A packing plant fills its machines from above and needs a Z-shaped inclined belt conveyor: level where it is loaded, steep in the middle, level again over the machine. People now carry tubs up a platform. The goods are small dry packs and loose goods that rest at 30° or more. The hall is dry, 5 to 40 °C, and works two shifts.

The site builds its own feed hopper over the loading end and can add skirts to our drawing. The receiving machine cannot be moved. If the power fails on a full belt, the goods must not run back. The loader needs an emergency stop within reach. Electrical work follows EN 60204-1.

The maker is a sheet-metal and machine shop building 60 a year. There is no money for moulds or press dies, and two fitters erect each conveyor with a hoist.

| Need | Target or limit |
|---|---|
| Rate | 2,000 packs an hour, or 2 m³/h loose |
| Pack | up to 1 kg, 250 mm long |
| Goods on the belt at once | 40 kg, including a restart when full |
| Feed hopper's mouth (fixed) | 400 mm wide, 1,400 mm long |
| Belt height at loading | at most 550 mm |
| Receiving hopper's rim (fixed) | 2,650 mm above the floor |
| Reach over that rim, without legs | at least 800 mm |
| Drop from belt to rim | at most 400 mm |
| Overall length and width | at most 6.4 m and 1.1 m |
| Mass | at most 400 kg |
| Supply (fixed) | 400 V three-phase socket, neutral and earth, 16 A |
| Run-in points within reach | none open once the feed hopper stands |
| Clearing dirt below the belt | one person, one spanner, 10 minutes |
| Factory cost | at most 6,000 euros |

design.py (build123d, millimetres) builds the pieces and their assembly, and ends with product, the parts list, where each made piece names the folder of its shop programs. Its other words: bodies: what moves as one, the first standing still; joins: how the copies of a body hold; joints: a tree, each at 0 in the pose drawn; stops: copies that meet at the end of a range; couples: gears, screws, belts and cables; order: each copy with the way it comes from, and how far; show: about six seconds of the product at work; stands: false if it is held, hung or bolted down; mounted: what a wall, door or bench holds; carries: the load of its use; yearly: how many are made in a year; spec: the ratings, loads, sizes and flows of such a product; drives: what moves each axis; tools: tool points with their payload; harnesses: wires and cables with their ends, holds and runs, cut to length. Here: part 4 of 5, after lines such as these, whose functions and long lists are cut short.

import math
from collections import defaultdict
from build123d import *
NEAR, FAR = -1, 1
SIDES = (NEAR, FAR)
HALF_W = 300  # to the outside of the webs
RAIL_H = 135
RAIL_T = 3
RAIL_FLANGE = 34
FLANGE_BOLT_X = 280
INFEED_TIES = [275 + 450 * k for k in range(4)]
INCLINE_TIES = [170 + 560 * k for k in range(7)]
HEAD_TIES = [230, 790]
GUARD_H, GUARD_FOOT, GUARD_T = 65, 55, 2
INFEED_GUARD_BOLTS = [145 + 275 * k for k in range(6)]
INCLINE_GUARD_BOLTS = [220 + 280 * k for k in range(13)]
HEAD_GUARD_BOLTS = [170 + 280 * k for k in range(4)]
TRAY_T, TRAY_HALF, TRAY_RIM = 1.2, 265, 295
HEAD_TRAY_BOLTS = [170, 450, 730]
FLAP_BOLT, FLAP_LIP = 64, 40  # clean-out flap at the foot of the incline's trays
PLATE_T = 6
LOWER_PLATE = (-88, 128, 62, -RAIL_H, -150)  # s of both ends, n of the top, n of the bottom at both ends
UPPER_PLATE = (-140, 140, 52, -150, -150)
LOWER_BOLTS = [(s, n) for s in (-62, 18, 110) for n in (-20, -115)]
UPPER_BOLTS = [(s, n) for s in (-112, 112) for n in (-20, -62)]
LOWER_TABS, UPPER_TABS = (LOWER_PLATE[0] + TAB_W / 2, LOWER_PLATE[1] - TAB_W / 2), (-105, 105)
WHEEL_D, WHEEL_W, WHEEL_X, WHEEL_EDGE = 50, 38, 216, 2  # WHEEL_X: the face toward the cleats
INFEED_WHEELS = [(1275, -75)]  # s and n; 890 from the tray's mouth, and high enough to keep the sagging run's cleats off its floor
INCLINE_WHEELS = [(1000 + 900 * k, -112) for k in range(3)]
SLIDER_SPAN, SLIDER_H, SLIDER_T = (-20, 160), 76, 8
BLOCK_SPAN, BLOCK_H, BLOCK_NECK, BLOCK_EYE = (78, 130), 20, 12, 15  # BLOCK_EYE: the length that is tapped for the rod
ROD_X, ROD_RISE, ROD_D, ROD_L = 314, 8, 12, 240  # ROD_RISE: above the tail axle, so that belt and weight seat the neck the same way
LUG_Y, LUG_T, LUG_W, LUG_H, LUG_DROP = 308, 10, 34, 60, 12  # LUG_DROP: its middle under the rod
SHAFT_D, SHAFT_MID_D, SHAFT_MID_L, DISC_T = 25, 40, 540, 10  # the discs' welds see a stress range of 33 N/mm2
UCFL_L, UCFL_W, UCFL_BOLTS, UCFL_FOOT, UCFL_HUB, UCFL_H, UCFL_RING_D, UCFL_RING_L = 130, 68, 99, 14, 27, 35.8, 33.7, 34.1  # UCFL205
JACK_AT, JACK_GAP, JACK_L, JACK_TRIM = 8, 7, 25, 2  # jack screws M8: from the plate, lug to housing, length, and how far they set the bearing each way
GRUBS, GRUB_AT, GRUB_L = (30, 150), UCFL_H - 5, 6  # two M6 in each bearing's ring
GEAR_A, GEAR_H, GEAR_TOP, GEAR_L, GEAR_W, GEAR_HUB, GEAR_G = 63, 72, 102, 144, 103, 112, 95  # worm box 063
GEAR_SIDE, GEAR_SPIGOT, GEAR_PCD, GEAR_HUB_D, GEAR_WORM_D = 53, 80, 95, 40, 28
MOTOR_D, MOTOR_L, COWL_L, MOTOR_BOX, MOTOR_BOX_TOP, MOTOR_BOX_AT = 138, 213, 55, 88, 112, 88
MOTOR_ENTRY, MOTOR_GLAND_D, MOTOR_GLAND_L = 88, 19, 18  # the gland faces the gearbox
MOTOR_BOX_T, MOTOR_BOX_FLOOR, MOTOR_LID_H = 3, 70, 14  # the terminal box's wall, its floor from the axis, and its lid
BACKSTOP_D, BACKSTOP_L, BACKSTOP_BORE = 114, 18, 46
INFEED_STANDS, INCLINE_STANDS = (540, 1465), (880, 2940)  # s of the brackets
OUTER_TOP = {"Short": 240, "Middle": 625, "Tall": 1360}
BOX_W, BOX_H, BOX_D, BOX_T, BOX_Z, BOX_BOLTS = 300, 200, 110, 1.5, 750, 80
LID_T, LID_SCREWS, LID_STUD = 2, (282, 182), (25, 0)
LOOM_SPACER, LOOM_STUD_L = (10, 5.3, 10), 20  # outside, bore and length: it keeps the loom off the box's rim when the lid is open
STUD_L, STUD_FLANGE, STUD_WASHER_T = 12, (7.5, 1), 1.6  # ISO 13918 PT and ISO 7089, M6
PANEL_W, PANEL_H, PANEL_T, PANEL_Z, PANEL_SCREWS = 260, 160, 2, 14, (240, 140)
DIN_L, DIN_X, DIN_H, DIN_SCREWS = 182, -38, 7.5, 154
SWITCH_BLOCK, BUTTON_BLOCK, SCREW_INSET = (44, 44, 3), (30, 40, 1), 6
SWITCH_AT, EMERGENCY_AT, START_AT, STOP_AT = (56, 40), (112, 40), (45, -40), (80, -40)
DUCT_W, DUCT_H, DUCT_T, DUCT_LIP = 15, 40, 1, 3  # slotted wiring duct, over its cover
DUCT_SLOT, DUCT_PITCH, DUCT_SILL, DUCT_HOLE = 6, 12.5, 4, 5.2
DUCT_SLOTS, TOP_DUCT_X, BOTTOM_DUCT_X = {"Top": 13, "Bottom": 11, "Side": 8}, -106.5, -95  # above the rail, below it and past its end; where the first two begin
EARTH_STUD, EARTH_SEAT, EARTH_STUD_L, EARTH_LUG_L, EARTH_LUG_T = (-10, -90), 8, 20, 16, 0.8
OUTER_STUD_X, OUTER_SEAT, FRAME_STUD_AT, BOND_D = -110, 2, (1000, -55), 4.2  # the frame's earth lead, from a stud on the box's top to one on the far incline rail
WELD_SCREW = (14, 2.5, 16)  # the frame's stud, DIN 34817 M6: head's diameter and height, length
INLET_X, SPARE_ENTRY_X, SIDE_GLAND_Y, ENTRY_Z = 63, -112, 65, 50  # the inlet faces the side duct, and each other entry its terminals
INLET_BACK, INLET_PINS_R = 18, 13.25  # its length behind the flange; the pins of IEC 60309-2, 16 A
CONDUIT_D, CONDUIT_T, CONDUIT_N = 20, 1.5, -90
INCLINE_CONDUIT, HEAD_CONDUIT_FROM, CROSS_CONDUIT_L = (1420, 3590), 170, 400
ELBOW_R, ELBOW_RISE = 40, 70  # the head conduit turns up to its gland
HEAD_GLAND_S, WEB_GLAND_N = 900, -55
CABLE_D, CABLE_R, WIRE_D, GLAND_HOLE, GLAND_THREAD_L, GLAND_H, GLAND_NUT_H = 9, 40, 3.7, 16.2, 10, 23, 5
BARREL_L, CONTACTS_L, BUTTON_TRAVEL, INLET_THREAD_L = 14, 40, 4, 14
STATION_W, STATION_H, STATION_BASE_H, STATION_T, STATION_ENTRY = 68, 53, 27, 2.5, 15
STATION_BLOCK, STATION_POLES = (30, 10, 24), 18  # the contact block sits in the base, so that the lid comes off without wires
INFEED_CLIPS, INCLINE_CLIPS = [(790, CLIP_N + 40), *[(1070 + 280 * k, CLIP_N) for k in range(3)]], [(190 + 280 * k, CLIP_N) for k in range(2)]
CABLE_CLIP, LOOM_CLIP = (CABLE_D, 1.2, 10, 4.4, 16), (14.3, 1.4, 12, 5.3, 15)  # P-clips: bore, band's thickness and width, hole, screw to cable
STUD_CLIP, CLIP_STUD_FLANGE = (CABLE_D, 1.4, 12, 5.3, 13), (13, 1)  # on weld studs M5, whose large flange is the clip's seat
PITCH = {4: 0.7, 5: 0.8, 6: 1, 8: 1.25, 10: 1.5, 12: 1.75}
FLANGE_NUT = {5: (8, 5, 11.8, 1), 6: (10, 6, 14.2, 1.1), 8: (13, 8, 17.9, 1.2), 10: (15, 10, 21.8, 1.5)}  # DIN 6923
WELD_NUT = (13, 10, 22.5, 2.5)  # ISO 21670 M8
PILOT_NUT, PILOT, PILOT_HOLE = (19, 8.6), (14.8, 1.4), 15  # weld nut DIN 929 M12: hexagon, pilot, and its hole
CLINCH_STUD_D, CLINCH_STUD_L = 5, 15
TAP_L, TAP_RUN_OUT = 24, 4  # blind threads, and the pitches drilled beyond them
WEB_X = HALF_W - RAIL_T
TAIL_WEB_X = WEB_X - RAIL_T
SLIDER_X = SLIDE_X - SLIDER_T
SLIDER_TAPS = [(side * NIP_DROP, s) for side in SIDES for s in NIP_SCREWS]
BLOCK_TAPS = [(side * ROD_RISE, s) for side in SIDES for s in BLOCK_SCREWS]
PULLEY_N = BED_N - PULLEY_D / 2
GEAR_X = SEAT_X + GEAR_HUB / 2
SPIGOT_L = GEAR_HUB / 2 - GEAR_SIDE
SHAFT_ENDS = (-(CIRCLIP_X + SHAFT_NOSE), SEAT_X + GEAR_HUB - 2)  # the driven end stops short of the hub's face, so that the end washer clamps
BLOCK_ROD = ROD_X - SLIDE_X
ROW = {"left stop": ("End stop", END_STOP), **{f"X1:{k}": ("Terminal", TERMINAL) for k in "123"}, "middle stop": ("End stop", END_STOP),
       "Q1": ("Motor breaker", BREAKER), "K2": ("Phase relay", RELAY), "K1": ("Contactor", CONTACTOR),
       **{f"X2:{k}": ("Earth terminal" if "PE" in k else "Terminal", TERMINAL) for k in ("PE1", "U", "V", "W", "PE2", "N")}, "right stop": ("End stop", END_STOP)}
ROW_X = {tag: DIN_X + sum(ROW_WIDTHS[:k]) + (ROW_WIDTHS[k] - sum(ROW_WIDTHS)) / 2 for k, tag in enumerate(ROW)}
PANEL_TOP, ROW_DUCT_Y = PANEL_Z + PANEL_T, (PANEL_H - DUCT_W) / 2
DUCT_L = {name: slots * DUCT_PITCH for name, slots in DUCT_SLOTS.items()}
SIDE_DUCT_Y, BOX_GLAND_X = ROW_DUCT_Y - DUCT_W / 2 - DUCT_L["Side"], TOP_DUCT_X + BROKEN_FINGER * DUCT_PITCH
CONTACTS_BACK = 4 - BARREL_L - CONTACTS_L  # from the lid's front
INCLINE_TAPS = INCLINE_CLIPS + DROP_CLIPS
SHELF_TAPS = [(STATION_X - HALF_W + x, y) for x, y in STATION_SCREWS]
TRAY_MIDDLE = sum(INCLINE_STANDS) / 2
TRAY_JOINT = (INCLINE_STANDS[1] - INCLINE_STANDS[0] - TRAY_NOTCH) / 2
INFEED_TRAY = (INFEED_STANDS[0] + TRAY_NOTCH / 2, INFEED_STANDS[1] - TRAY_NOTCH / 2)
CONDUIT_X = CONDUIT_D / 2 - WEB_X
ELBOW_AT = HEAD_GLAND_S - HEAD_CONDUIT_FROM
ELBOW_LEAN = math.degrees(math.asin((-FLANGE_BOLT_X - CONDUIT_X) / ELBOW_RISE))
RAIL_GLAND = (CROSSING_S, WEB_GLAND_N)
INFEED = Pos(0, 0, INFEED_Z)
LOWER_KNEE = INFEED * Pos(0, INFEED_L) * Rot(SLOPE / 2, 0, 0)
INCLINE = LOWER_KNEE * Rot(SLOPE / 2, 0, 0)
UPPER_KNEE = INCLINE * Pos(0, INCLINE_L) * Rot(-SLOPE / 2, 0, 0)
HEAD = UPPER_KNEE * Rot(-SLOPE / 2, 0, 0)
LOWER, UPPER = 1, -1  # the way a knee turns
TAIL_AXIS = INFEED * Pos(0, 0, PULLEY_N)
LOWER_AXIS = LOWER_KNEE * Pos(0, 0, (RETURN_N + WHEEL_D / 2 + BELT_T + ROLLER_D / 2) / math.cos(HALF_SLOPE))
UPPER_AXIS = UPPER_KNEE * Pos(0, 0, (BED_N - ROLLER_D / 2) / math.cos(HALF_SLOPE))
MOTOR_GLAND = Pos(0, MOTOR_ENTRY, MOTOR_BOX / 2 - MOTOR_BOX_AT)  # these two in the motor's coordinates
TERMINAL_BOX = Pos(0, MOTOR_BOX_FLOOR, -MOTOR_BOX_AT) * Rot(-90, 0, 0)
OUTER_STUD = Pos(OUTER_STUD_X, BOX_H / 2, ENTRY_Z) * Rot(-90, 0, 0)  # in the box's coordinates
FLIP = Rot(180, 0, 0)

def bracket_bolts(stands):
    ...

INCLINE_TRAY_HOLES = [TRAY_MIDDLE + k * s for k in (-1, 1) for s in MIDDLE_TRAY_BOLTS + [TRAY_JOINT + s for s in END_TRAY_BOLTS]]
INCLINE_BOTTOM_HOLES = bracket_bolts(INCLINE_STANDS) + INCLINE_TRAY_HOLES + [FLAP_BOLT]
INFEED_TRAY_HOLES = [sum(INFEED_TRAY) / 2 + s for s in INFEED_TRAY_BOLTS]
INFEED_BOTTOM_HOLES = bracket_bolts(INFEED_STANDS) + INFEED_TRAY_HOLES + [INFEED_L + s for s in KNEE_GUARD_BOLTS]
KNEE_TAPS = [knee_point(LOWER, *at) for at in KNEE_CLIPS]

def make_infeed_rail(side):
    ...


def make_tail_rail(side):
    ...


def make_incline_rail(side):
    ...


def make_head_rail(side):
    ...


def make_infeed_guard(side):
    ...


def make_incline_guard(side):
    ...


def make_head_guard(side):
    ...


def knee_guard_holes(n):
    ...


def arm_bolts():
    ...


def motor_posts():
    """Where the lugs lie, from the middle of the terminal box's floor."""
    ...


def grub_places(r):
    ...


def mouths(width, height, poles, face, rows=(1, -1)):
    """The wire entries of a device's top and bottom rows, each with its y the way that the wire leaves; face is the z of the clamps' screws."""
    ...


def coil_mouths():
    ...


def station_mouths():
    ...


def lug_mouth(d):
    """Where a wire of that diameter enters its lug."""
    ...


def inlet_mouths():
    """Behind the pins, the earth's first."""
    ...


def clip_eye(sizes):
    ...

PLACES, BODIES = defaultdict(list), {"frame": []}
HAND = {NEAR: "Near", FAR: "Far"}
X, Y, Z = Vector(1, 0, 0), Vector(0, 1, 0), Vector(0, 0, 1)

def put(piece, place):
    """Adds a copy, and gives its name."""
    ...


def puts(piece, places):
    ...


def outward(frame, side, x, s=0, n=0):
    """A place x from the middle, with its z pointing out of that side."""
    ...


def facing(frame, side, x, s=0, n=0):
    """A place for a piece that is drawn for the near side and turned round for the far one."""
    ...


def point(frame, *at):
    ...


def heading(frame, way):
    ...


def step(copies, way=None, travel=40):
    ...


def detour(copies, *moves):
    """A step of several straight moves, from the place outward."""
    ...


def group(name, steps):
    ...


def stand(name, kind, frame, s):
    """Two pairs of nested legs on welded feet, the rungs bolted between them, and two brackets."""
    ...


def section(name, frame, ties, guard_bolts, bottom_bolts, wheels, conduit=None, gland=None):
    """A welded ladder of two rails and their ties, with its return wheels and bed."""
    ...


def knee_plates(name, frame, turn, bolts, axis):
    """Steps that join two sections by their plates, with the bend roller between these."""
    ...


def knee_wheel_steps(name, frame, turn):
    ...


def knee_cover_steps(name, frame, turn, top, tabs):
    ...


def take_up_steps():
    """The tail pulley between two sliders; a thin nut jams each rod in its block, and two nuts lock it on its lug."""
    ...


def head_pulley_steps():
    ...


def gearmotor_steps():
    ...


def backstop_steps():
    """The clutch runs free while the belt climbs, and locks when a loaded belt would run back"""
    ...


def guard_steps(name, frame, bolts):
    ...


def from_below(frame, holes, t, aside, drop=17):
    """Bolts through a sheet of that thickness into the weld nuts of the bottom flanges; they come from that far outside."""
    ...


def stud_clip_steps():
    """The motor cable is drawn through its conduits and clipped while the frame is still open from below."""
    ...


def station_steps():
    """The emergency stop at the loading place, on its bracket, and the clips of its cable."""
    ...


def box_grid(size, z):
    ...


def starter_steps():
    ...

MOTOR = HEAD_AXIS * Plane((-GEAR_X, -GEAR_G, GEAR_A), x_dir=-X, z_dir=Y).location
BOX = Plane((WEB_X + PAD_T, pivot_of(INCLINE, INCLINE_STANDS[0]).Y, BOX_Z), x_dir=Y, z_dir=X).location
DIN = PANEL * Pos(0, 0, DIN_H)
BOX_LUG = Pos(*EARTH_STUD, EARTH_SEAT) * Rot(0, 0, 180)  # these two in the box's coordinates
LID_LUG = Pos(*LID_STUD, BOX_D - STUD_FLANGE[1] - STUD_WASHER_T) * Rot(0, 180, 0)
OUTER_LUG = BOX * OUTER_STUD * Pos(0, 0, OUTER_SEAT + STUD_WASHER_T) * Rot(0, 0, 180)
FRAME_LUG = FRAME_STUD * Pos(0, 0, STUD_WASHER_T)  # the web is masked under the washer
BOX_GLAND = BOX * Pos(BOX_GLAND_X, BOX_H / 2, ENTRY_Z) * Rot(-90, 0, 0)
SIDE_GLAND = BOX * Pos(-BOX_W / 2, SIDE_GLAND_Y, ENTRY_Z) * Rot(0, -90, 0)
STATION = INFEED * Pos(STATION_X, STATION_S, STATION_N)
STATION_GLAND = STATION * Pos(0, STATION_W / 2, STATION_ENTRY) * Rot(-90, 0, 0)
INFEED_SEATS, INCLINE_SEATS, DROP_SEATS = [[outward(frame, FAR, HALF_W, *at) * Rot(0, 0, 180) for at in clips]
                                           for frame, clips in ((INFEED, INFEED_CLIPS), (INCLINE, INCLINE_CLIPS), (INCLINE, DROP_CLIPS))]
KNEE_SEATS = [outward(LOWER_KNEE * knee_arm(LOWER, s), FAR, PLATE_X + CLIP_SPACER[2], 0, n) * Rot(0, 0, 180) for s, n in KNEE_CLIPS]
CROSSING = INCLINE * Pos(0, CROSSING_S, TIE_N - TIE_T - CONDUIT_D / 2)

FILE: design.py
INCLINE_PIPE = INCLINE * Pos(CONDUIT_X, INCLINE_CONDUIT[0], CONDUIT_N) * Rot(-90, 0, 0)
HEAD_PIPE = HEAD * Pos(CONDUIT_X, HEAD_CONDUIT_FROM, CONDUIT_N) * Rot(-90, 0, 0) * Rot(0, 0, ELBOW_LEAN - 90)
INCLINE_MOUTH = Pos(0, 0, INCLINE_CONDUIT[1] - INCLINE_CONDUIT[0])  # these two in their conduit's coordinates
HEAD_MOUTH = Pos(ELBOW_RISE, 0, ELBOW_AT) * Rot(0, 90, 0)
HEAD_GLAND = HEAD * Pos(-FLANGE_BOLT_X, HEAD_GLAND_S)
WEB_GLAND = outward(INCLINE, FAR, HALF_W, *RAIL_GLAND)
SLANT = heading(INCLINE, Z)

ERECTION = [
    step(stand("tail stand", "Short", INFEED, INFEED_STANDS[0])),
    step(section("Infeed", INFEED, INFEED_TIES, INFEED_GUARD_BOLTS, INFEED_BOTTOM_HOLES, INFEED_WHEELS), Z, 100),
    step(stand("knee stand", "Short", INFEED, INFEED_STANDS[1]), Y, 400),
    *from_below(INFEED, bracket_bolts(INFEED_STANDS), RAIL_T, -40),
    step(group("incline on its stands", [
        step(section("Incline", INCLINE, INCLINE_TIES, INCLINE_GUARD_BOLTS, INCLINE_BOTTOM_HOLES, INCLINE_WHEELS, (INCLINE_PIPE, INCLINE_MOUTH), WEB_GLAND)),
        step(stand("middle stand", "Middle", INCLINE, INCLINE_STANDS[0]), -SLANT),
        step(stand("tall stand", "Tall", INCLINE, INCLINE_STANDS[1]), -SLANT),
        *from_below(INCLINE, bracket_bolts(INCLINE_STANDS), RAIL_T, -40)]), Y, 100),
    *knee_plates("lower", LOWER_KNEE, LOWER, LOWER_BOLTS, LOWER_AXIS),
    step(section("Head", HEAD, HEAD_TIES, HEAD_GUARD_BOLTS, HEAD_TRAY_BOLTS, [], (HEAD_PIPE, HEAD_MOUTH), HEAD_GLAND), Y, 100),
    *knee_plates("upper", UPPER_KNEE, UPPER, UPPER_BOLTS, UPPER_AXIS),
    *stud_clip_steps(),
    *head_pulley_steps(),
    *take_up_steps(),
    *knee_wheel_steps("lower knee", LOWER_KNEE, LOWER),
    *knee_wheel_steps("upper knee", UPPER_KNEE, UPPER),
    *station_steps(),
    {"put": [put("Belt", TAIL_AXIS)], "in_place": "threaded"},
    step(puts("Guard washer", [INFEED * Pos(side * FLANGE_BOLT_X, INFEED_GUARD_BOLTS[0], -RAIL_T) for side in SIDES]), Z),
    *guard_steps("infeed", INFEED, INFEED_GUARD_BOLTS),
    *guard_steps("incline", INCLINE, INCLINE_GUARD_BOLTS),
    *guard_steps("head", HEAD, HEAD_GUARD_BOLTS),
    *knee_cover_steps("lower knee", LOWER_KNEE, LOWER, LOWER_PLATE[2], LOWER_TABS),
    *knee_cover_steps("upper knee", UPPER_KNEE, UPPER, UPPER_PLATE[2], UPPER_TABS),
    step(put("Middle tray", INCLINE * Pos(0, TRAY_MIDDLE, -RAIL_H)), -Z, 150),
    step(put("Middle tray", facing(INCLINE, FAR, 0, TRAY_MIDDLE, -RAIL_H)), -SLANT, 150),
    detour(put("End tray", facing(INCLINE, FAR, 0, TRAY_MIDDLE - TRAY_JOINT, -RAIL_H)), -Z * 80, -Y * 70, -Z * 100),
    step(put("End tray", INCLINE * Pos(0, TRAY_MIDDLE + TRAY_JOINT, -RAIL_H)), -SLANT, 250),
    *from_below(INCLINE, INCLINE_TRAY_HOLES, TRAY_T, 40),
    detour(put("Knee guard", LOWER_KNEE), -Z * 150, Y * 130, -X * 2 * HALF_W),
    *[detour(put("Bolt M8x16", LOWER_KNEE * p * FLIP), heading(LOWER_KNEE * p, Z) * -40, X * math.copysign(60, p.position.X)) for p in knee_guard_holes(-RAIL_H - GUARD_T)],
    step(put("Clean-out flap", INCLINE * Pos(0, 0, -RAIL_H)), -SLANT, 80),
    *from_below(INCLINE, [FLAP_BOLT], GUARD_T, 60, drop=40),
    detour(put("Infeed tray", INFEED * Pos(0, 0, -RAIL_H)), -Z * 25, -Y * INFEED_TRAY[1]),
    *from_below(INFEED, INFEED_TRAY_HOLES, TRAY_T, 40),
    step(put("Head tray", HEAD * Pos(0, 0, -RAIL_H)), -Z),
    *from_below(HEAD, HEAD_TRAY_BOLTS, TRAY_T, 40),
    *gearmotor_steps(),
    step(put("Motor lid", MOTOR * TERMINAL_BOX * Pos(0, 0, MOTOR_BOX_TOP - MOTOR_BOX_FLOOR)), Z),
    *starter_steps(),
    *backstop_steps(),  # only after the motor's direction is tested
]


# ---------------------------------------------------------------- parts list

PAINT, KNEE_PAINT, ZINC = "#7f8998 paint", "#6f665c paint", "zinc steel"


def thread(d, start, end, male=False):
    return {"male": male, "d": d, "pitch": PITCH[d], "from": list(start), "to": list(end)}


def fine_thread(d, end):
    """Pitch 1.5 from z = 0: a barrel points to -z, a nut stands on it."""
    return [{"male": end < 0, "d": d, "pitch": 1.5, "from": [0, 0, 0], "to": [0, 0, end]}]


def end_threads(d, *ends):
    return [thread(d, (0, 0, z), (0, 0, z - math.copysign(TAP_L, z))) for z in ends]


def made(names, material="mild steel S235", finish=PAINT, **more):
    return {name: {"folder": name.lower().replace(" ", "_").replace("-", "_"), "material": material, "finish": finish, **more} for name in names}


def both(*names):
    return [f"{hand} {name}" for name in names for hand in HAND.values()]


def bought(name, material, finish, grams, **more):
    return {"bought": name, "material": material, "finish": finish, "grams": grams, **more}


GEARBOX_NAME = "worm gearbox 063, ratio 30, bore 25, motor 71 B5, 160 N m"
MOTOR_NAME = "three-phase motor IEC 71 B5, 0.37 kW, 1370 rpm, 400 V 1.1 A, IP55"
UCFL_NAME = "two-bolt flange bearing unit UCFL205 for grub screws M6, shaft 25"
ROLLER_BEARING_NAME = "deep groove ball bearing 6204-2RS C3, 20 x 47 x 14"
STATION_NAME = "emergency stop station 68 x 68, 40 mm latching head, switch 1 NC, 230 V 3 A, entry M16, IP65"
CLUTCH_NAME = "sprag clutch bearing CSK25P, 25 x 52 x 15, one-way, 85 N m, keyed bore, greased for life"
CONTROLS = {
    "Main switch": ("rotary main switch 16 A 400 V, 3-pole, lockable, 22 mm, shrouded terminals", "red plastic"),
    "Emergency stop": ("emergency stop switch 22 mm, latching mushroom 40, 1 NC, 230 V 3 A", "red plastic"),
    "Start button": ("push button switch 22 mm, spring return, 1 NO, 230 V 3 A, clamps for two wires up to 1.5 mm2", "green plastic"),
    "Stop button": ("push button switch 22 mm, spring return, 1 NC, 230 V 3 A", "black plastic"),
}

PIECES = {
    **made(both("tail rail", "head rail", "infeed guard", "incline guard", "head guard") + ["Near infeed rail", "Near incline rail", "Tie", "Tail tie"]),
    **made(["Far infeed rail"], threads=[thread(4, (0, *at), (-RAIL_T, *at)) for at in INFEED_CLIPS]),
    **made(["Far incline rail"], threads=[thread(4, (0, *at), (-RAIL_T, *at)) for at in INCLINE_TAPS]),
    **made(["Station bracket"], threads=[thread(4, (*at, 0), (*at, -RAIL_T)) for at in SHELF_TAPS]),
    **made(["Jack lug"], threads=[thread(8, (0, 0, JACK_AT), (0, LUG_T, JACK_AT))]),
    **made(["Infeed bed", "Incline bed", "Head bed", "Mounting plate"], "galvanised steel DX51D", ZINC),
    **made(["Middle tray", "End tray", "Head tray", "Infeed tray", "Knee guard", "Clean-out flap"], "steel DC01"),
    **made(["Incline conduit", "Head conduit", "Cross conduit", "Take-up lug", "Nip guard", "Head plate", "Torque arm", "Head tube", "Head disc", "Tail hub"]),
    **made([f"{kind} {leg} leg" for kind in OUTER_TOP for leg in ("outer", "inner")] + ["Box leg", "Foot", "Bracket"]),
    **made(["Lower rung"], threads=end_threads(8, -WEB_X, WEB_X)),
    **made(["Upper rung"], threads=end_threads(8, -TAIL_WEB_X, TAIL_WEB_X)),
    **made(["Near lower knee plate", "Upper knee plate"], finish=KNEE_PAINT),
    **made(["Far lower knee plate"], finish=KNEE_PAINT, threads=[thread(4, (PLATE_T / 2, *at), (-PLATE_T / 2, *at)) for at in KNEE_TAPS]),
    **made(both("lower knee cover") + ["Upper knee cover"], finish="#e4e2e2 paint"),
    **made(["Knee skirt"], "acetal (POM)", "black plastic"),
    **made(["Wheel", "Guide wheel"], "acetal (POM)", "black plastic"),  # its seats stay tight in damp air
    **made(["Knee stub"], "free-cutting steel 11SMnPb30", ZINC, threads=end_threads(10, HALF_W - WHEEL_X)),
    **made(["Short knee stub"], "free-cutting steel 11SMnPb30", ZINC, threads=end_threads(10, WEB_X - WHEEL_X)),
    **made(["Tail tube", "Roller tube", "Roller hub", "Tail spacer", "Roller spacer", "Return stub", "Shaft ring", "End washer", "Torque spacer", "Box pad"], finish=ZINC),
    **made(["Tail axle"], "steel C45", ZINC, threads=end_threads(8, -SLIDER_X, SLIDER_X)),
    **made(["Roller axle"], "steel C45", ZINC, threads=end_threads(8, -HALF_W, HALF_W)),
    **made(["Slider"], threads=[thread(d, (*at, 0), (*at, -SLIDER_T)) for d, taps in ((6, BLOCK_TAPS), (5, SLIDER_TAPS)) for at in taps]),
    **made(["Take-up block"], threads=[thread(ROD_D, (0, BLOCK_SPAN[1], BLOCK_ROD), (0, BLOCK_SPAN[1] - BLOCK_EYE, BLOCK_ROD))]),
    **made(["Head shaft"], "structural steel S355", "steel", threads=end_threads(8, SHAFT_ENDS[1])),  # bare journals; its middle is painted with the pulley
    **made(["Backstop housing"], finish=ZINC, threads=[thread(8, point(Pos(at), 0, 0, SPIGOT_L), point(Pos(at), 0, 0, BACKSTOP_L)) for at in arm_bolts()]),
    **made(["Lagging"], "rubber NR", "black rubber"),
    "Belt": bought("cleated conveyor belt 500 x 3, two cross-stiff plies, 13.3 m, 39 cleats 30 high and 410 long, spliced endless in place", "rubber", "#38383a rubber", 29000),
    "Gearbox case": bought(GEARBOX_NAME, "aluminium", "#66758f paint", 3720,
                           threads=[thread(8, point(Rot(0, 45 * k, 0), GEAR_PCD / 2, side * GEAR_SIDE), point(Rot(0, 45 * k, 0), GEAR_PCD / 2, side * (GEAR_SIDE - 14))) for k in range(8) for side in SIDES]),
    "Gearbox wheel": bought(GEARBOX_NAME, "cast iron and bronze", "steel", 1740),
    "Gearbox worm": bought(GEARBOX_NAME, "case-hardening steel", "steel", 740),
    "Motor housing": bought(MOTOR_NAME, "aluminium", "#a6a8b2 paint", 3935),
    "Motor lid": bought(MOTOR_NAME, "aluminium", "#a6a8b2 paint", 125),
    "Motor board": bought(MOTOR_NAME, "bakelite", "black plastic", 22),
    **{f"Motor post {mark}": bought(MOTOR_NAME, "brass", "brass", 2.6) for mark in motor_posts()},
    "Motor star point": bought(MOTOR_NAME, "brass", "brass", 10),
    "Motor cowl": bought(MOTOR_NAME, "mild steel", "#b9bac2 paint", 180),
    "Motor shaft": bought(MOTOR_NAME, "steel C45", "steel", 1720),
    "Flange bearing housing": bought(UCFL_NAME, "cast iron", "#2f4470 paint", 535),
    "Flange bearing ring": bought(UCFL_NAME, "bearing steel 100Cr6", "bright steel", 86,
                                  threads=[thread(6, point(p), point(p, 0, 0, (SHAFT_D - UCFL_RING_D) / 2)) for p in grub_places(UCFL_RING_D / 2)]),
    "Grub screw": {"bought": f"ISO4026 M6x{GRUB_L}"},
    **{f"Roller bearing {ring}": bought(ROLLER_BEARING_NAME, "bearing steel 100Cr6", "bright steel", grams) for ring, grams in (("outer", 75), ("inner", 31))},
    **{f"Wheel bearing {ring}": {"bought": "BEARING 6201"} for ring in ("outer", "inner")},  # the sealed 2RS
    "Key": bought("parallel key DIN6885 A 8 x 7 x 50, steel C45", "steel C45", "steel", 21),
    "Low key": bought("low parallel key DIN 6885-3 B 8 x 5, cut to 14.8, steel C45", "steel C45", "steel", 4.6),
    **{f"Clutch {ring}": bought(CLUTCH_NAME, "bearing steel 100Cr6", "bright steel", grams) for ring, grams in (("outer", 95), ("inner", 45))},
    "Rubber bush": bought("bonded rubber bush 10 x 26 x 16 with steel sleeves", "steel", "black rubber", 28),
    "Shaft circlip": bought("shaft circlip DIN 471 12 x 1, groove 11.5 x 1.1", "spring steel", "blackened spring steel", 0.5),
    "Clutch circlip": bought("shaft circlip DIN 471 25 x 1.2, groove 23.9 x 1.3", "spring steel", "blackened spring steel", 1.9),
    "Bore circlip": bought("bore circlip DIN 472 32 x 1.2, groove 33.7 x 1.3", "spring steel", "blackened spring steel", 2.3),
    # Serrated heads and nuts lock the frame's bolts; all other screws in tapped holes go in with medium threadlocker.
    **{f"Bolt M{d}x{length}": bought(f"{kind} flange bolt M{d} x {length}, class 8.8, zinc plated, DIN 6921", "steel, class 8.8", ZINC, grams,
                                     threads=[thread(d, (0, 0, -2 * PITCH[d]), (0, 0, -length), True)])
       for kind, d, length, grams in (("serrated hex", 8, 16, 16), ("hex", 8, 25, 19), ("serrated hex", 10, 25, 30), ("hex", 10, 70, 56), ("hex", 12, 35, 52))},
    **{f"Nut M{d}": bought(f"serrated flange nut M{d}, class 8, zinc plated, DIN 6923", "steel, class 8", ZINC, grams, threads=[thread(d, (0, 0, 0), (0, 0, FLANGE_NUT[d][1]))])
       for d, grams in ((5, 2.1), (8, 8), (10, 12))},
    "Weld nut": bought("flanged weld nut M8, ISO 21670, unplated", "mild steel S235", "steel", 12, threads=[thread(8, (0, 0, 0), (0, 0, WELD_NUT[1]))]),
    "Weld nut M12": bought("hexagon weld nut M12, DIN 929, unplated", "mild steel S235", "steel", 14, threads=[thread(12, (0, 0, -PILOT[1]), (0, 0, PILOT_NUT[1]))]),
    "Spring pin": bought("slotted spring pin ISO 8752 12 x 14, heavy duty, 104.1 kN", "spring steel", "blackened spring steel", 7),
    "Bonded seal": bought("bonded seal M8, 8.7 x 14 x 1, nitrile, 400 bar", "zinc steel", ZINC, 0.5),
    "Guard washer": bought("thick washer 8.4 x 21 x 3, zinc plated", "mild steel", ZINC, 7),
    "Take-up rod": {"bought": f"ROD M{ROD_D}x{ROD_L}"},
    "Take-up nut": {"bought": f"ISO4032 M{ROD_D}"},
    "Take-up lock nut": {"bought": f"ISO4035 M{ROD_D}"},
    "Motor bolt M8x30": {"bought": "ISO4017 M8x30"},
    "Cap screw M12x70": {"bought": "ISO4762 M12x70"},
    "Jack screw": {"bought": f"ISO4762 M8x{JACK_L}"},
    "Sunk screw M5x10": {"bought": "ISO10642 M5x10"},
    "Sunk screw M6x20": {"bought": "ISO10642 M6x20"},
    "Sunk screw M8x25": {"bought": "ISO10642 M8x25"},
    "Button screw M4x8": {"bought": "ISO7380 M4x8"},
    "Button screw M4x12": {"bought": "ISO7380 M4x12"},
    "Button screw M5x10": {"bought": "ISO7380 M5x10"},
    "Button screw M5x12": {"bought": "ISO7380 M5x12"},
    "Clinch nut": {"bought": "CLINCH M5"},
    "Clinch stud": {"bought": f"STUD M{CLINCH_STUD_D}x{CLINCH_STUD_L}"},
    "Loom stud": {"bought": f"STUD M{CLINCH_STUD_D}x{LOOM_STUD_L}"},
    "Loom spacer": bought("spacer sleeve 5.3 x 10 x 10, zinc plated", "mild steel", ZINC, 4.4),
    "Box": bought("steel enclosure 300 x 200 x 110 with two door pins, IP54", "mild steel", "light grey paint", 2400,
                  threads=[thread(5, (i * w / 2, k * h / 2, z), (i * w / 2, k * h / 2, z - 10)) for (w, h), z in ((PANEL_SCREWS, PANEL_Z), (LID_SCREWS, BOX_D)) for i in SIDES for k in SIDES]
                  + [thread(6, (*EARTH_STUD, EARTH_SEAT), (*EARTH_STUD, EARTH_STUD_L), True), thread(6, point(OUTER_STUD, 0, 0, OUTER_SEAT), point(OUTER_STUD, 0, 0, STUD_L), True)]),
    "Earth lug": bought("crimp ring lug M6 for 2.5 mm2, tinned", "copper", "bright steel", 1.5),
    "Bonding lug": bought("crimp ring lug M6 for 4 mm2, tinned", "copper", "bright steel", 1.9),
    "Earth nut": bought("serrated flange nut M6, class 8, zinc plated, DIN 6923", "steel, class 8", ZINC, 4, threads=[thread(6, (0, 0, 0), (0, 0, FLANGE_NUT[6][1]))]),
    **made(["Box lid"], "steel DC01", "light grey paint"),
    **made(["Lid knuckle"], finish="light grey paint"),
    **made(["Lid gasket"], "foam", "black rubber"),
    "Lid stud": bought("weld stud M6 x 12, ISO 13918 PT, steel 4.8, copper plated", "mild steel S235", "copper plated steel", 2.3, threads=[thread(6, (0, 0, 2), (0, 0, STUD_L), True)]),
    "Clip stud": bought("large-flange weld stud M5 x 12, flange 13, steel 4.8, copper plated", "mild steel S235", "copper plated steel", 2.4, threads=[thread(5, (0, 0, 2), (0, 0, STUD_L), True)]),
    "Frame stud": bought("weld screw M6 x 16, DIN 34817, copper plated", "mild steel S235", "copper plated steel", 6,
                         threads=[thread(6, (0, 0, 0), (0, 0, WELD_SCREW[2] - RAIL_T), True)]),
    "Earth washer": {"bought": "ISO7089 M6"},
    "Backing disc": bought("yellow backing disc 60 for a 22 mm mushroom head", "PC", "yellow plastic", 3),
    "End stop": bought("snap-on end stop for a 35 mm rail, 6 wide", "PA6-GF30 V0", "grey plastic", 4),
    "Conduit bush": bought("push-in cable bush for conduit 20, nylon", "PA6", "black plastic", 1.5),
    "DIN rail": bought(f"DIN rail 35 x 7.5, {DIN_L} long", "mild steel", ZINC, 63),
    **{f"{name} duct": bought(f"slotted wiring duct {DUCT_W} x {DUCT_H}, cut to {length:g}, PVC V0", "PVC", "grey plastic", round(0.085 * length)) for name, length in DUCT_L.items()},
    **{f"{name} duct cover": bought(f"snap-on cover for a wiring duct {DUCT_W} wide, cut to {length:g}, PVC V0", "PVC", "grey plastic", round(0.03 * length)) for name, length in DUCT_L.items()},
    "Duct rivet": bought("expanding rivet 4 for wiring duct, grip 2 to 4, nylon", "PA6", "black plastic", 0.2),
    "Motor breaker": bought("motor protection circuit breaker 3-pole 1 to 1.6 A 400 V, clamps for two wires up to 2.5 mm2", "PA6-GF30 V0", "light grey plastic", 260),
    "Contactor": bought("contactor 3-pole 9 A with 1 NO, coil 230 V AC, clamps for two wires up to 1.5 mm2", "PA6-GF30 V0", "light grey plastic", 180),
    "Phase relay": bought("phase sequence relay 3 x 400 V, contact 1 NO 230 V 5 A, 17.5 wide, for a 35 mm rail", "PA6-GF30 V0", "light grey plastic", 80),
    "Terminal": bought("feed-through terminal 2.5 mm2 24 A, top entry, for a 35 mm rail", "PA6-GF30 V0", "light grey plastic", 7),
    "Earth terminal": bought("earth terminal 2.5 mm2, top entry, for a 35 mm rail", "PA6-GF30 V0", "green plastic", 10),
    **{f"{name} body": bought(title, "PA6", "black plastic", 14, threads=fine_thread(22, -BARREL_L)) for name, (title, _) in CONTROLS.items()},
    **{f"{name} head": bought(title, "PA6", finish, 12) for name, (title, finish) in CONTROLS.items()},
    **{f"{name} contacts": bought(title, "PA6", "grey plastic", 40) for name, (title, _) in CONTROLS.items()},
    **{f"Stop station {part}": bought(STATION_NAME, "ABS", f"{colour} plastic", grams) for part, colour, grams in (("base", "grey", 60), ("lid", "yellow", 54), ("head", "red", 14))},
    "Cable clip": bought("nylon P-clip for a cable of 9 mm and a screw M4", "PA6", "black plastic", 0.8),
    "Clip spacer": bought("spacer sleeve 4.3 x 10 x 4, zinc plated", "mild steel", ZINC, 2),
    "Stud clip": bought("nylon P-clip for a cable of 9 mm and a stud M5", "PA6", "black plastic", 1.1),
    "Loom clip": bought("nylon P-clip for a loom of 14.3 mm and a stud M5", "PA6", "black plastic", 1.4),
    "Blanking plug": bought("blanking plug M16 x 1.5, nylon, IP68", "PA6", "grey plastic", 3, threads=fine_thread(16, -GLAND_THREAD_L)),
    "Ring nut": bought("fixing ring M22 x 1.5, nylon", "PA6", "grey plastic", 3, threads=fine_thread(22, 6)),
    "Gland": bought("cable gland M16 x 1.5, thread 10 long, cable 5 to 10, nylon, IP68", "PA6", "grey plastic", 6, threads=fine_thread(16, -GLAND_THREAD_L)),
    "Gland nut": bought("locknut M16 x 1.5, nylon", "PA6", "grey plastic", 1.3, threads=fine_thread(16, GLAND_NUT_H)),
    "Inlet": bought("appliance inlet IEC 60309 16 A 400 V, 5 pins, push-in terminals 2.5 mm2, IP44", "PA6", "red plastic", 130, threads=fine_thread(50, -INLET_THREAD_L)),
    "Inlet nut": bought("fixing ring M50 x 1.5, nylon", "PA6", "grey plastic", 5, threads=fine_thread(50, 6)),
}


# ---------------------------------------------------------------- wiring

# Supply: 400 V three-phase with N and PE, from the site's 16 A socket to the inlet X0 under the starter box.
# Power: X0, main switch Q0 on the lid, motor breaker Q1, contactor K1, terminals X2, motor cable, motor M1 in star.
# Control, 230 V between L1 behind Q1 and N: phase relay K2, terminals X1, emergency stop S0 at the loading place, a link,
# the lid's emergency stop S1, stop button S2, start button S3 beside K1's holding contact, K1's coil.
# The site's interlock, or a further stop, comes in by the plugged entry and takes the place of that link.
# K2 senses the three phases behind Q1, and keeps the motor from starting against the backstop.
# Earth: X0, the two earth terminals, which their rail joins, and from these motor, box and lid, each on a stud of its own.
# A lead runs from the box's outer stud to the frame's; serrated bolts and nuts carry the earth on over the knees and into the stands.
MAINS = "2.5 mm2 flex 600 V"  # ahead of Q1, where only the site's 16 A protects it
POWER, CONTROL, CORE, BOND = "1.5 mm2 flex 600 V", "1 mm2 flex 600 V", "1.5 mm2", "4 mm2 flex"
MOTOR_A, COIL_A, SENSE_A = 1.1, 0.03, 0.01
PHASES, EARTH = ("brown", "black", "grey"), "green-yellow"
TAIL, SLOT_LEAD, LANE_Y = 14, 17, 75  # a wire's first corner from its clamp, its second from its lane, and that lane from the rail
LAYER_Z, LAYER_PITCH, SLOT_PLAY = 22, 3.4, 1.4  # the plate's wires lie one over the other in the ducts, each against the finger that it turns round
LOOM_Z, LID_WIRES_Z, FORK_LEAD = 40, 102, 3  # the loom from the box's back, in the ducts and on the lid; a branch leaves it this far ahead of its slot
LOOP_L, LOOP_TURN, LOOP_LOW = 215, -45, -82  # the loom's loop to the lid: its length, where it begins to turn, and its lowest place
JACKET_L = 2  # a cable's jacket ends this far past its gland
IN_GLAND = (GLAND_H + GLAND_THREAD_L) / 2 + JACKET_L
STOP_SPANS = [187, 284, 281, 281, 66, 142, 90, 81, 281, 270]  # the stop cable's lengths from the station's gland over its clips to the box's
MOTOR_SPANS = [215, 905, 82, 2295, 690, 200, 135, 277]  # the motor cable's, from the motor's gland on
MOTOR_TAILS, BOX_TAILS, STOP_TAILS = (45, 41, 45, 75), (64, 62, 62, 69), (49, 52)  # the cores' free lengths: the earth is the last to come taut
BOND_L, LINK_EAR = 295, (26, 16)  # the frame's earth lead; reach and width of the ear to which the link is bent

# The marks of each device's clamps: its top row and then its bottom row, from the left as seen from the box's front. A terminal has a above and b below.
MARKS = {"Q1": "1 3 5 2 4 6", "K2": "L1 L2 L3 11 12 14", "K1": "1 3 5 13 2 4 6 14", "Q0": "5 3 1 6 4 2", "S1": "11 12", "S2": "11 12", "S3": "14 13"}
ON_LID = {"Q0": ("Main switch", SWITCH_BLOCK), "S1": ("Emergency stop", BUTTON_BLOCK), "S2": ("Stop button", BUTTON_BLOCK), "S3": ("Start button", BUTTON_BLOCK)}

# Net, from, to, size, colour and amps. Each wire is marked with its net at both ends; two wires in one clamp share a twin ferrule.
PLATE_WIRES = [
    *[(f"2L{k}", f"Q1:{2 * k}", f"K1:{2 * k - 1}", POWER, colour, MOTOR_A) for k, colour in enumerate(PHASES, 1)],
    *[(f"2L{k}", f"K1:{2 * k - 1}", f"K2:L{k}", POWER, colour, SENSE_A) for k, colour in enumerate(PHASES, 1)],
    *[(net, f"K1:{pole}", f"X2:{net}:b", POWER, colour, MOTOR_A) for net, pole, colour in zip("UVW", "246", PHASES)],
    ("2L1", "Q1:2", "K2:11", POWER, "red", COIL_A),
    ("C1", "K2:14", "X1:1:b", CONTROL, "red", COIL_A),
    ("N", "K1:A2", "X2:N:a", CONTROL, "blue", COIL_A)]
PLATE_LAYERS = [3, 2, 1, 3, 2, 1, 4, 5, 6, 4, 0, 0]  # of these wires, from the ducts' floor
LINK = ("C2>C3", "X1:2:b", "X1:3:b", CONTROL, "red", COIL_A)
LOOM_WIRES = [
    *[(f"L{k}", f"X0:L{k}", f"Q0:{2 * k - 1}", MAINS, colour, MOTOR_A) for k, colour in enumerate(PHASES, 1)],
    *[(f"1L{k}", f"Q0:{2 * k}", f"Q1:{2 * k - 1}", MAINS, colour, MOTOR_A) for k, colour in enumerate(PHASES, 1)],
    ("C3", "X1:3:a", "S1:11", CONTROL, "red", COIL_A),
    ("C4", "S1:12", "S2:11", CONTROL, "red", COIL_A),
    ("C5", "S2:12", "S3:13", CONTROL, "red", COIL_A),
    ("C5", "S3:13", "K1:13", CONTROL, "red", COIL_A),
    ("C6", "S3:14", "K1:A1", CONTROL, "red", COIL_A),
    ("C6", "K1:14", "K1:A1", CONTROL, "red", COIL_A),
    ("PE", "X2:PE2:a", "lid stud", MAINS, EARTH, 0)]
SUPPLY_WIRES = [("N", "X0:N", "X2:N:b", MAINS, "blue", COIL_A), ("PE", "X0:PE", "X2:PE2:b", MAINS, EARTH, 0)]
BOX_EARTH, FRAME_EARTH = ("PE", "box stud", "X2:PE1:b", MAINS, EARTH, 0), ("PE", "outer stud", "frame stud", BOND, EARTH, 0)
MOTOR_CORES = [*[(net, f"X2:{net}:a", f"M1:{net}1", CORE, colour, MOTOR_A) for net, colour in zip("UVW", PHASES)], ("PE", "X2:PE1:a", "M1:PE", CORE, EARTH, 0)]
STOP_CORES = [("C1", "X1:1:a", "S0:11", CORE, "black", COIL_A), ("C2", "X1:2:a", "S0:12", CORE, "black", COIL_A)]  # numbered cores


def direction(frame, way):
    return [round(v, 6) for v in heading(frame, way)]


def place_of(copy):
    piece, number = copy.rsplit("-", 1)
    return PLACES[piece][int(number) - 1]


def copy_at(piece, place):
    return f"{piece}-{[point(p) for p in PLACES[piece]].index(point(place)) + 1}"


def in_box(at):
    return (BOX.inverse() * Pos(*at)).position


def ferrules(tag, marks, copy, places):
    return {f"{tag}:{mark}": {"on": copy, "by": "ferrule", "at": point(place_of(copy) * mouth), "out": direction(place_of(copy) * mouth, Y)} for mark, mouth in zip(marks.split(), places)}


def ring_lug(stud, piece, place, d):
    return {"on": stud, "drawn": copy_at(piece, place), "by": "ring M6", "at": point(place, *lug_mouth(d)), "out": direction(place, -X), "row": direction(place, Z)}


def jacket_end(gland, length=GLAND_THREAD_L):
    return {"by": "strip", "at": point(gland, 0, 0, -length - JACKET_L), "along": direction(gland, -Z)}

def wire_ends():
    """Every place where a wire or a jacket may end, by its mark."""
    ends = {**ferrules("X0", "PE L1 L2 L3 N", "Inlet-1", inlet_mouths()), **ferrules("K1", "A2 A1", "Contactor-1", coil_mouths()), **ferrules("S0", "11 12", "Stop station base-1", station_mouths()),
            "box stud": ring_lug("Box-1", "Earth lug", BOX * BOX_LUG, WIRE_D), "lid stud": ring_lug("Lid stud-1", "Earth lug", BOX * LID_LUG, WIRE_D),
            "outer stud": ring_lug("Box-1", "Bonding lug", OUTER_LUG, BOND_D), "frame stud": ring_lug("Frame stud-1", "Bonding lug", FRAME_LUG, BOND_D),
            "top entry": jacket_end(BOX_GLAND), "side entry": jacket_end(SIDE_GLAND), "station entry": jacket_end(STATION_GLAND), "motor entry": jacket_end(MOTOR * MOTOR_GLAND, MOTOR_BOX_T)}
    for tag, (piece, sizes) in ROW.items():
        if piece != "End stop":
            ends |= ferrules(tag, MARKS.get(tag, "a b"), copy_at(piece, DIN * Pos(ROW_X[tag], 0)), mouths(*sizes))
    for tag, (name, sizes) in ON_LID.items():
        ends |= ferrules(tag, MARKS[tag], f"{name} contacts-1", mouths(*sizes, CONTACTS_BACK))
    for mark, at in motor_posts().items():
        post = MOTOR * TERMINAL_BOX * Pos(at)
        ends[f"M1:{mark}"] = {"on": f"Motor post {mark}-1", "by": "ring M4", "at": point(post), "out": direction(post, X if mark == "PE" else -Y), "row": direction(post, Z)}
    return ends


ENDS = wire_ends()
PLATE_IN, MOTOR_ON = copy_at("Button screw M5x10", box_grid(PANEL_SCREWS, PANEL_TOP)[0]), "Bolt M10x70-1"  # the steps after which their clamps are wired


def clip_holds(piece, sizes, places, way):
    return {copy_at(piece, p): {"by": copy_at(piece, p), "at": point(p, *clip_eye(sizes)), "along": direction(p, way)} for p in places}


def gland_hold(place, way):
    return {"by": copy_at("Gland", place), "at": point(place, 0, 0, (GLAND_H - GLAND_THREAD_L) / 2), "along": direction(place, way)}


def breakout(at, way=X, **more):
    return {"at": point(BOX, *at), "along": direction(BOX, way), **more}


def ahead(mark):
    """The first corner of a wire in the starter box."""
    return in_box(Vector(ENDS[mark]["at"]) + Vector(ENDS[mark]["out"]) * TAIL)


def dressed(start, corners, end, frame=BOX, **more):
    """Wires that are bent by hand at these corners, which give their length."""
    return {"via": [start, 0, *[point(frame, *corner) for corner in corners], end], "dressed": True, **more}


def slot_of(mark):
    """The x at which a clamp's wire enters its duct: by the nearest slot, or by the duct's open end."""
    x, y, _ = ahead(mark)
    start = TOP_DUCT_X if y > 0 else BOTTOM_DUCT_X
    return start + (max((x - start) // DUCT_PITCH, -1) + 0.5) * DUCT_PITCH


def into_duct(mark, z, toward):
    """The corners from a clamp to its lane, along which the wire goes on toward that x."""
    corner, slot = ahead(mark), slot_of(mark)
    return [corner, *[Vector(slot + math.copysign(SLOT_PLAY, toward - slot), math.copysign(y, corner.Y), z) for y in (LANE_Y - SLOT_LEAD, LANE_Y)]]


def harness(name, after, wires, runs, holds=(), later=()):
    """Laid after that copy; later tells of the ends that wait for another step."""
    marks = dict.fromkeys(end.split(".")[0] for wire in wires for end in wire[1:3])
    return {"name": name, "after": after, "ends": {mark: ENDS[mark] | dict(later).get(mark, {}) for mark in marks}, "holds": dict(holds), "runs": runs,
            "wires": [[net, *[end if "." in end else f"{end}.1" for end in ends], f"{size} {colour}", amps] for net, *ends, size, colour, amps in wires]}


def field_cable(name, laid, wired, kind, entries, cores, runs, holds):
    """From the starter box to a unit. Its jacket ends inside two entries; its cores go on from there, and are crimped once it is threaded."""
    tails = [(net, end, f"{entry}.{k}", size, colour, amps) for k, (net, *ends, size, colour, amps) in enumerate(cores, 1) for end, entry in zip(ends, entries)]
    later = {end: {"after": after, "fitted_in_place": True} for core in cores for end, after in zip(core[1:3], (PLATE_IN, wired))}
    cable = {"kind": kind, "d": CABLE_D, "from": entries[0], "to": entries[1], "cores": [[net, str(k), str(k), colour, amps] for k, (net, *_, colour, amps) in enumerate(cores, 1)]}
    return harness(name, laid, tails, runs, holds, later) | {"cables": [cable]}


def motor_cable():
    """Drawn through the conduits before the belt goes in. Its last length hangs free, so that the gearmotor can rock on its bush."""
    inside, outside = clip_holds("Stud clip", STUD_CLIP, PLACES["Stud clip"], Y), clip_holds("Cable clip", CABLE_CLIP, DROP_SEATS, Y)
    (at_crossing, under_knee, over_knee), (upper, lower), gland = inside, outside, MOTOR * MOTOR_GLAND
    holds = {"motor gland": {"by": "Motor housing-1", "at": point(gland, 0, 0, MOTOR_GLAND_L / 2), "along": direction(gland, Z)},
             "head gland": gland_hold(HEAD_GLAND, -Z), **inside, "web gland": gland_hold(WEB_GLAND, Z), **outside, "box gland": gland_hold(BOX_GLAND, -Z)}
    elbow = [point(HEAD_PIPE * Pos(ELBOW_R, 0, ELBOW_AT - ELBOW_R) * Rot(0, angle, 0), -ELBOW_R, 0) for angle in (90, 45, 0)]
    legs = [[point(HEAD, -(GEAR_X + FLANGE_BOLT_X) / 2, HEAD_GLAND_S, PULLEY_N + GEAR_A + MOTOR_ENTRY), "head gland"], [*elbow, point(HEAD_PIPE), over_knee], [under_knee],
            [point(INCLINE_PIPE * INCLINE_MOUTH), point(INCLINE_PIPE), at_crossing],
            [point(INCLINE, RAIL_FLANGE - HALF_W, *RAIL_GLAND), *[point(CROSSING, side * CROSS_CONDUIT_L / 2, 0) for side in SIDES], "web gland"],
            [point(WEB_GLAND, CABLE_R / 2, -CABLE_R, GLAND_H + CABLE_R), upper], [lower], ["box gland"]]
    runs = [["motor entry", MOTOR_GLAND_L / 2 + MOTOR_BOX_T + JACKET_L, "motor gland", *[item for span, leg in zip(MOTOR_SPANS, legs) for item in (span, *leg)], IN_GLAND, "top entry"]]
    for (_, terminal, post, *_), at_motor, at_box in zip(MOTOR_CORES, MOTOR_TAILS, BOX_TAILS):
        bow = [((BOX_GLAND_X + ahead(terminal).X) / 2, ROW_DUCT_Y - DUCT_W / 2, ENTRY_Z), ahead(terminal) + Vector(0, TAIL, TAIL) / 2]
        runs += [["motor entry", at_motor, post], ["top entry", at_box, *[point(BOX, *at) for at in bow], terminal]]
    return field_cable("Motor cable", "Stud clip-1", MOTOR_ON, "4x1.5 grey cable H05VV5-F", ("top entry", "motor entry"), MOTOR_CORES, runs, holds)


def stop_cable():
    """Clipped along the far rails. In the station its cores pass on either side of the contact block, and enter it from behind."""
    holds = {"station gland": gland_hold(STATION_GLAND, Z), **clip_holds("Cable clip", CABLE_CLIP, INFEED_SEATS + KNEE_SEATS + INCLINE_SEATS, -Y), "box gland": gland_hold(SIDE_GLAND, -Z)}
    runs = [["station entry", *[item for span in zip([IN_GLAND, *STOP_SPANS], holds) for item in span], IN_GLAND, "side entry"]]
    for side, (_, terminal, contact, *_), at_box in zip(SIDES, STOP_CORES, STOP_TAILS):
        pole, beside, behind = side * STATION_POLES / 2, side * (STATION_POLES / 2 + SLOT_LEAD), -STATION_BLOCK[1] / 2 - TAIL
        corners = [(0, TAIL), (beside, TAIL), (beside, behind), (pole, behind)]
        runs += [dressed("station entry", corners, contact, STATION * Pos(0, 0, STATION_ENTRY)), ["side entry", at_box, terminal]]
    return field_cable("Stop cable", "Cable clip-1", "Cable clip-1", "2x1.5 PUR control cable", ("side entry", "station entry"), STOP_CORES, runs, holds)


def plate_wiring():
    """Single wires from device to device, laid on the bench. The three that go from the bottom row to the top one pass the side duct together."""
    x, middle = INLET_X - SLOT_LEAD, LAYER_Z + PLATE_LAYERS[1] * LAYER_PITCH
    forks = {"below": breakout((x, -LANE_Y, middle)), "above": breakout((x, LANE_Y, middle))}
    runs = [dressed("below", [(INLET_X, row * LANE_Y, middle) for row in (-1, 1)], "above", **{"in": "Side duct-1"})]
    for (_, start, end, *_), layer in zip(PLATE_WIRES, PLATE_LAYERS):
        a, b, z = ahead(start), ahead(end), LAYER_Z + layer * LAYER_PITCH
        if a.Y * b.Y > 0:
            runs.append(dressed(start, into_duct(start, z, b.X) + into_duct(end, z, a.X)[::-1], end))
        else:
            runs += [dressed(mark, [*into_duct(mark, z, x), (x - SLOT_LEAD, row * LANE_Y, z)], fork) for mark, row, fork in zip((start, end), (-1, 1), forks)]
    (_, start, end, *_), (reach, width) = LINK, LINK_EAR
    ear = [ahead(start) - Y * reach, *[ahead(end) + Vector(0, -out, width) for out in (reach, reach - width)], ahead(end)]
    return harness("Plate wiring", "End stop-3", [*PLATE_WIRES, LINK], [*runs, dressed(start, ear, end)], forks)


def loom_in_ducts():
    """The loom's breakouts and runs from the inlet and the rail to the corner where the side duct meets the top one."""
    forks, wall = {"corner": breakout((INLET_X, ROW_DUCT_Y, LOOM_Z))}, ROW_DUCT_Y - DUCT_W / 2
    runs = [dressed("duct foot", [], "corner", **{"in": "Side duct-1"}), *[dressed(f"X0:L{k}", [ahead(f"X0:L{k}")], "duct foot") for k in "123"]]
    for k, marks in enumerate((["X2:PE2:a"], ["K1:A1", "K1:13"], ["Q1:5"], ["Q1:3"], ["Q1:1"]), 1):
        fork, slot = f"duct {k}", slot_of(marks[0])
        forks[fork] = breakout((slot + FORK_LEAD, ROW_DUCT_Y, LOOM_Z))
        runs.append(dressed(f"duct {k - 1}", [], fork, **{"in": "Top duct-1"}) if k > 1 else dressed("corner", [], fork))
        for mark in marks:
            corner = ahead(mark)
            runs.append(dressed(mark, [corner, (slot, wall, corner.Z + (LOOM_Z - corner.Z) * (wall - corner.Y) / (ROW_DUCT_Y - corner.Y))], fork))
    holding = into_duct("K1:14", LAYER_Z + (max(PLATE_LAYERS) + 1) * LAYER_PITCH, INLET_X)
    runs += [dressed("X1:3:a", [ahead("X1:3:a"), (ROW_X["X1:3"], ROW_DUCT_Y, LOOM_Z)], fork), dressed("K1:14", [*holding, (INLET_X - INLET_PINS_R, -LANE_Y, holding[-1].Z)], "duct foot")]
    return forks | {"duct foot": breakout((INLET_X, SIDE_DUCT_Y - TAIL / 2, LOOM_Z), Y)}, runs


def loom_on_lid():
    """It runs between the two rows of switches. One branch climbs between Q0 and S1 to their top clamps, and one wire drops between the buttons."""
    lane, gap = (SWITCH_AT[0] + SWITCH_BLOCK[0] / 2 + EMERGENCY_AT[0] - BUTTON_BLOCK[0] / 2) / 2, (START_AT[0] + STOP_AT[0]) / 2
    (pole, over, _), under = ahead("Q0:1"), ahead("S3:13").Y
    forks = {"lid 1": (lane, 0, "S1:12 S2:11 Q0:2"), "lid 2": (gap, 0, "Q0:4 Q0:6 S3:14"), "lid 3": (gap, under, "S2:12 S3:13"), "lid 4": (lane, over, "S1:11 Q0:1"), "lid 5": (pole, over, "Q0:3 Q0:5")}
    runs = [dressed("lid 1", [], "lid 2"), dressed("lid 2", [(gap, y, LID_WIRES_Z) for y in (-TAIL, under + TAIL / 2)], "lid 3"),
            dressed("lid 1", [], "lid 4", cover="ties"), dressed("lid 4", [], "lid 5"), dressed("lid stud", [], "lid 2"),
            *[dressed(mark, [ahead(mark)], fork) for fork, (*_, marks) in forks.items() for mark in marks.split()]]
    return {fork: breakout((x, y, LID_WIRES_Z), body="lid") for fork, (x, y, _) in forks.items()}, runs


def lid_loom():
    """Laid over the plate's wires, and wired to the lid while this hangs open. Between its two clips it hangs in a wrapped loop, which opens and twists as the lid swings."""
    clips, (in_ducts, duct_runs), (on_lid, lid_runs) = clip_holds("Loom clip", LOOM_CLIP, PLACES["Loom clip"], Y), loom_in_ducts(), loom_on_lid()
    (plate_clip, lid_clip), (low, high) = clips, [in_box(clip["at"]) for clip in clips.values()]
    loop = [(low.X, LOOP_TURN, low.Z), ((low.X + high.X) / 2, LOOP_LOW, (low.Z + high.Z) / 2), (high.X, LOOP_TURN, high.Z)]
    runs = [dressed("corner", [(low.X, ROW_DUCT_Y, low.Z)], plate_clip, cover="ties"), {"via": [plate_clip, LOOP_L, *[point(BOX, *at) for at in loop], lid_clip], "cover": "spiral"},
            dressed(lid_clip, [(high.X, 0, high.Z)], "lid 1", cover="ties")]
    return harness("Lid loom", PLATE_IN, LOOM_WIRES, duct_runs + runs + lid_runs, clips | in_ducts | on_lid)


def box_earth():
    """Bolted to its stud before the mounting plate goes in; it crosses the bottom duct over the other wires."""
    stud, terminal = BOX_EARTH[1:3]
    x, (_, y, z) = slot_of(terminal), ahead(stud)
    run = dressed(stud, [(x, y, z), (x, y, ENTRY_Z), (x, SLOT_LEAD - LANE_Y, ENTRY_Z), ahead(terminal)], terminal)
    return harness("Box earth", "Earth nut-1", [BOX_EARTH], [run], later={terminal: {"after": PLATE_IN}})


HARNESSES = [
    motor_cable(), stop_cable(), plate_wiring(), box_earth(),
    harness("Frame earth", copy_at("Bonding lug", FRAME_LUG), [FRAME_EARTH], [["outer stud", BOND_L, "frame stud"]]),
    harness("Supply tails", PLATE_IN, SUPPLY_WIRES, [dressed(start, [ahead(start), ahead(end)], end) for _, start, end, *_ in SUPPLY_WIRES]),
    lid_loom()]


def slackened(travel):
    """The tail pulley follows both tension nuts."""
    return {"take-up": travel, **{f"{hand.lower()} tension nut": -360 * travel / PITCH[ROD_D] for hand in HAND.values()}}


def copies(piece, part):
    return [place * part for place in PLACES[piece]]


if __name__ == "__main__":
    assembly = Compound(children=[
        *copies("Near infeed rail", make_infeed_rail(NEAR)),  # Near infeed rail
        *copies("Far infeed rail", make_infeed_rail(FAR)),  # Far infeed rail
        *copies("Near tail rail", make_tail_rail(NEAR)),  # Near tail rail
        *copies("Far tail rail", make_tail_rail(FAR)),  # Far tail rail
        *copies("Near incline rail", make_incline_rail(NEAR)),  # Near incline rail
        *copies("Far incline rail", make_incline_rail(FAR)),  # Far incline rail
        *copies("Near head rail", make_head_rail(NEAR)),  # Near head rail
        *copies("Far head rail", make_head_rail(FAR)),  # Far head rail
        *copies("Near infeed guard", make_infeed_guard(NEAR)),  # Near infeed guard
        *copies("Far infeed guard", make_infeed_guard(FAR)),  # Far infeed guard
        *copies("Near incline guard", make_incline_guard(NEAR)),  # Near incline guard
        *copies("Far incline guard", make_incline_guard(FAR)),  # Far incline guard
        *copies("Near head guard", make_head_guard(NEAR)),  # Near head guard
        *copies("Far head guard", make_head_guard(FAR)),  # Far head guard
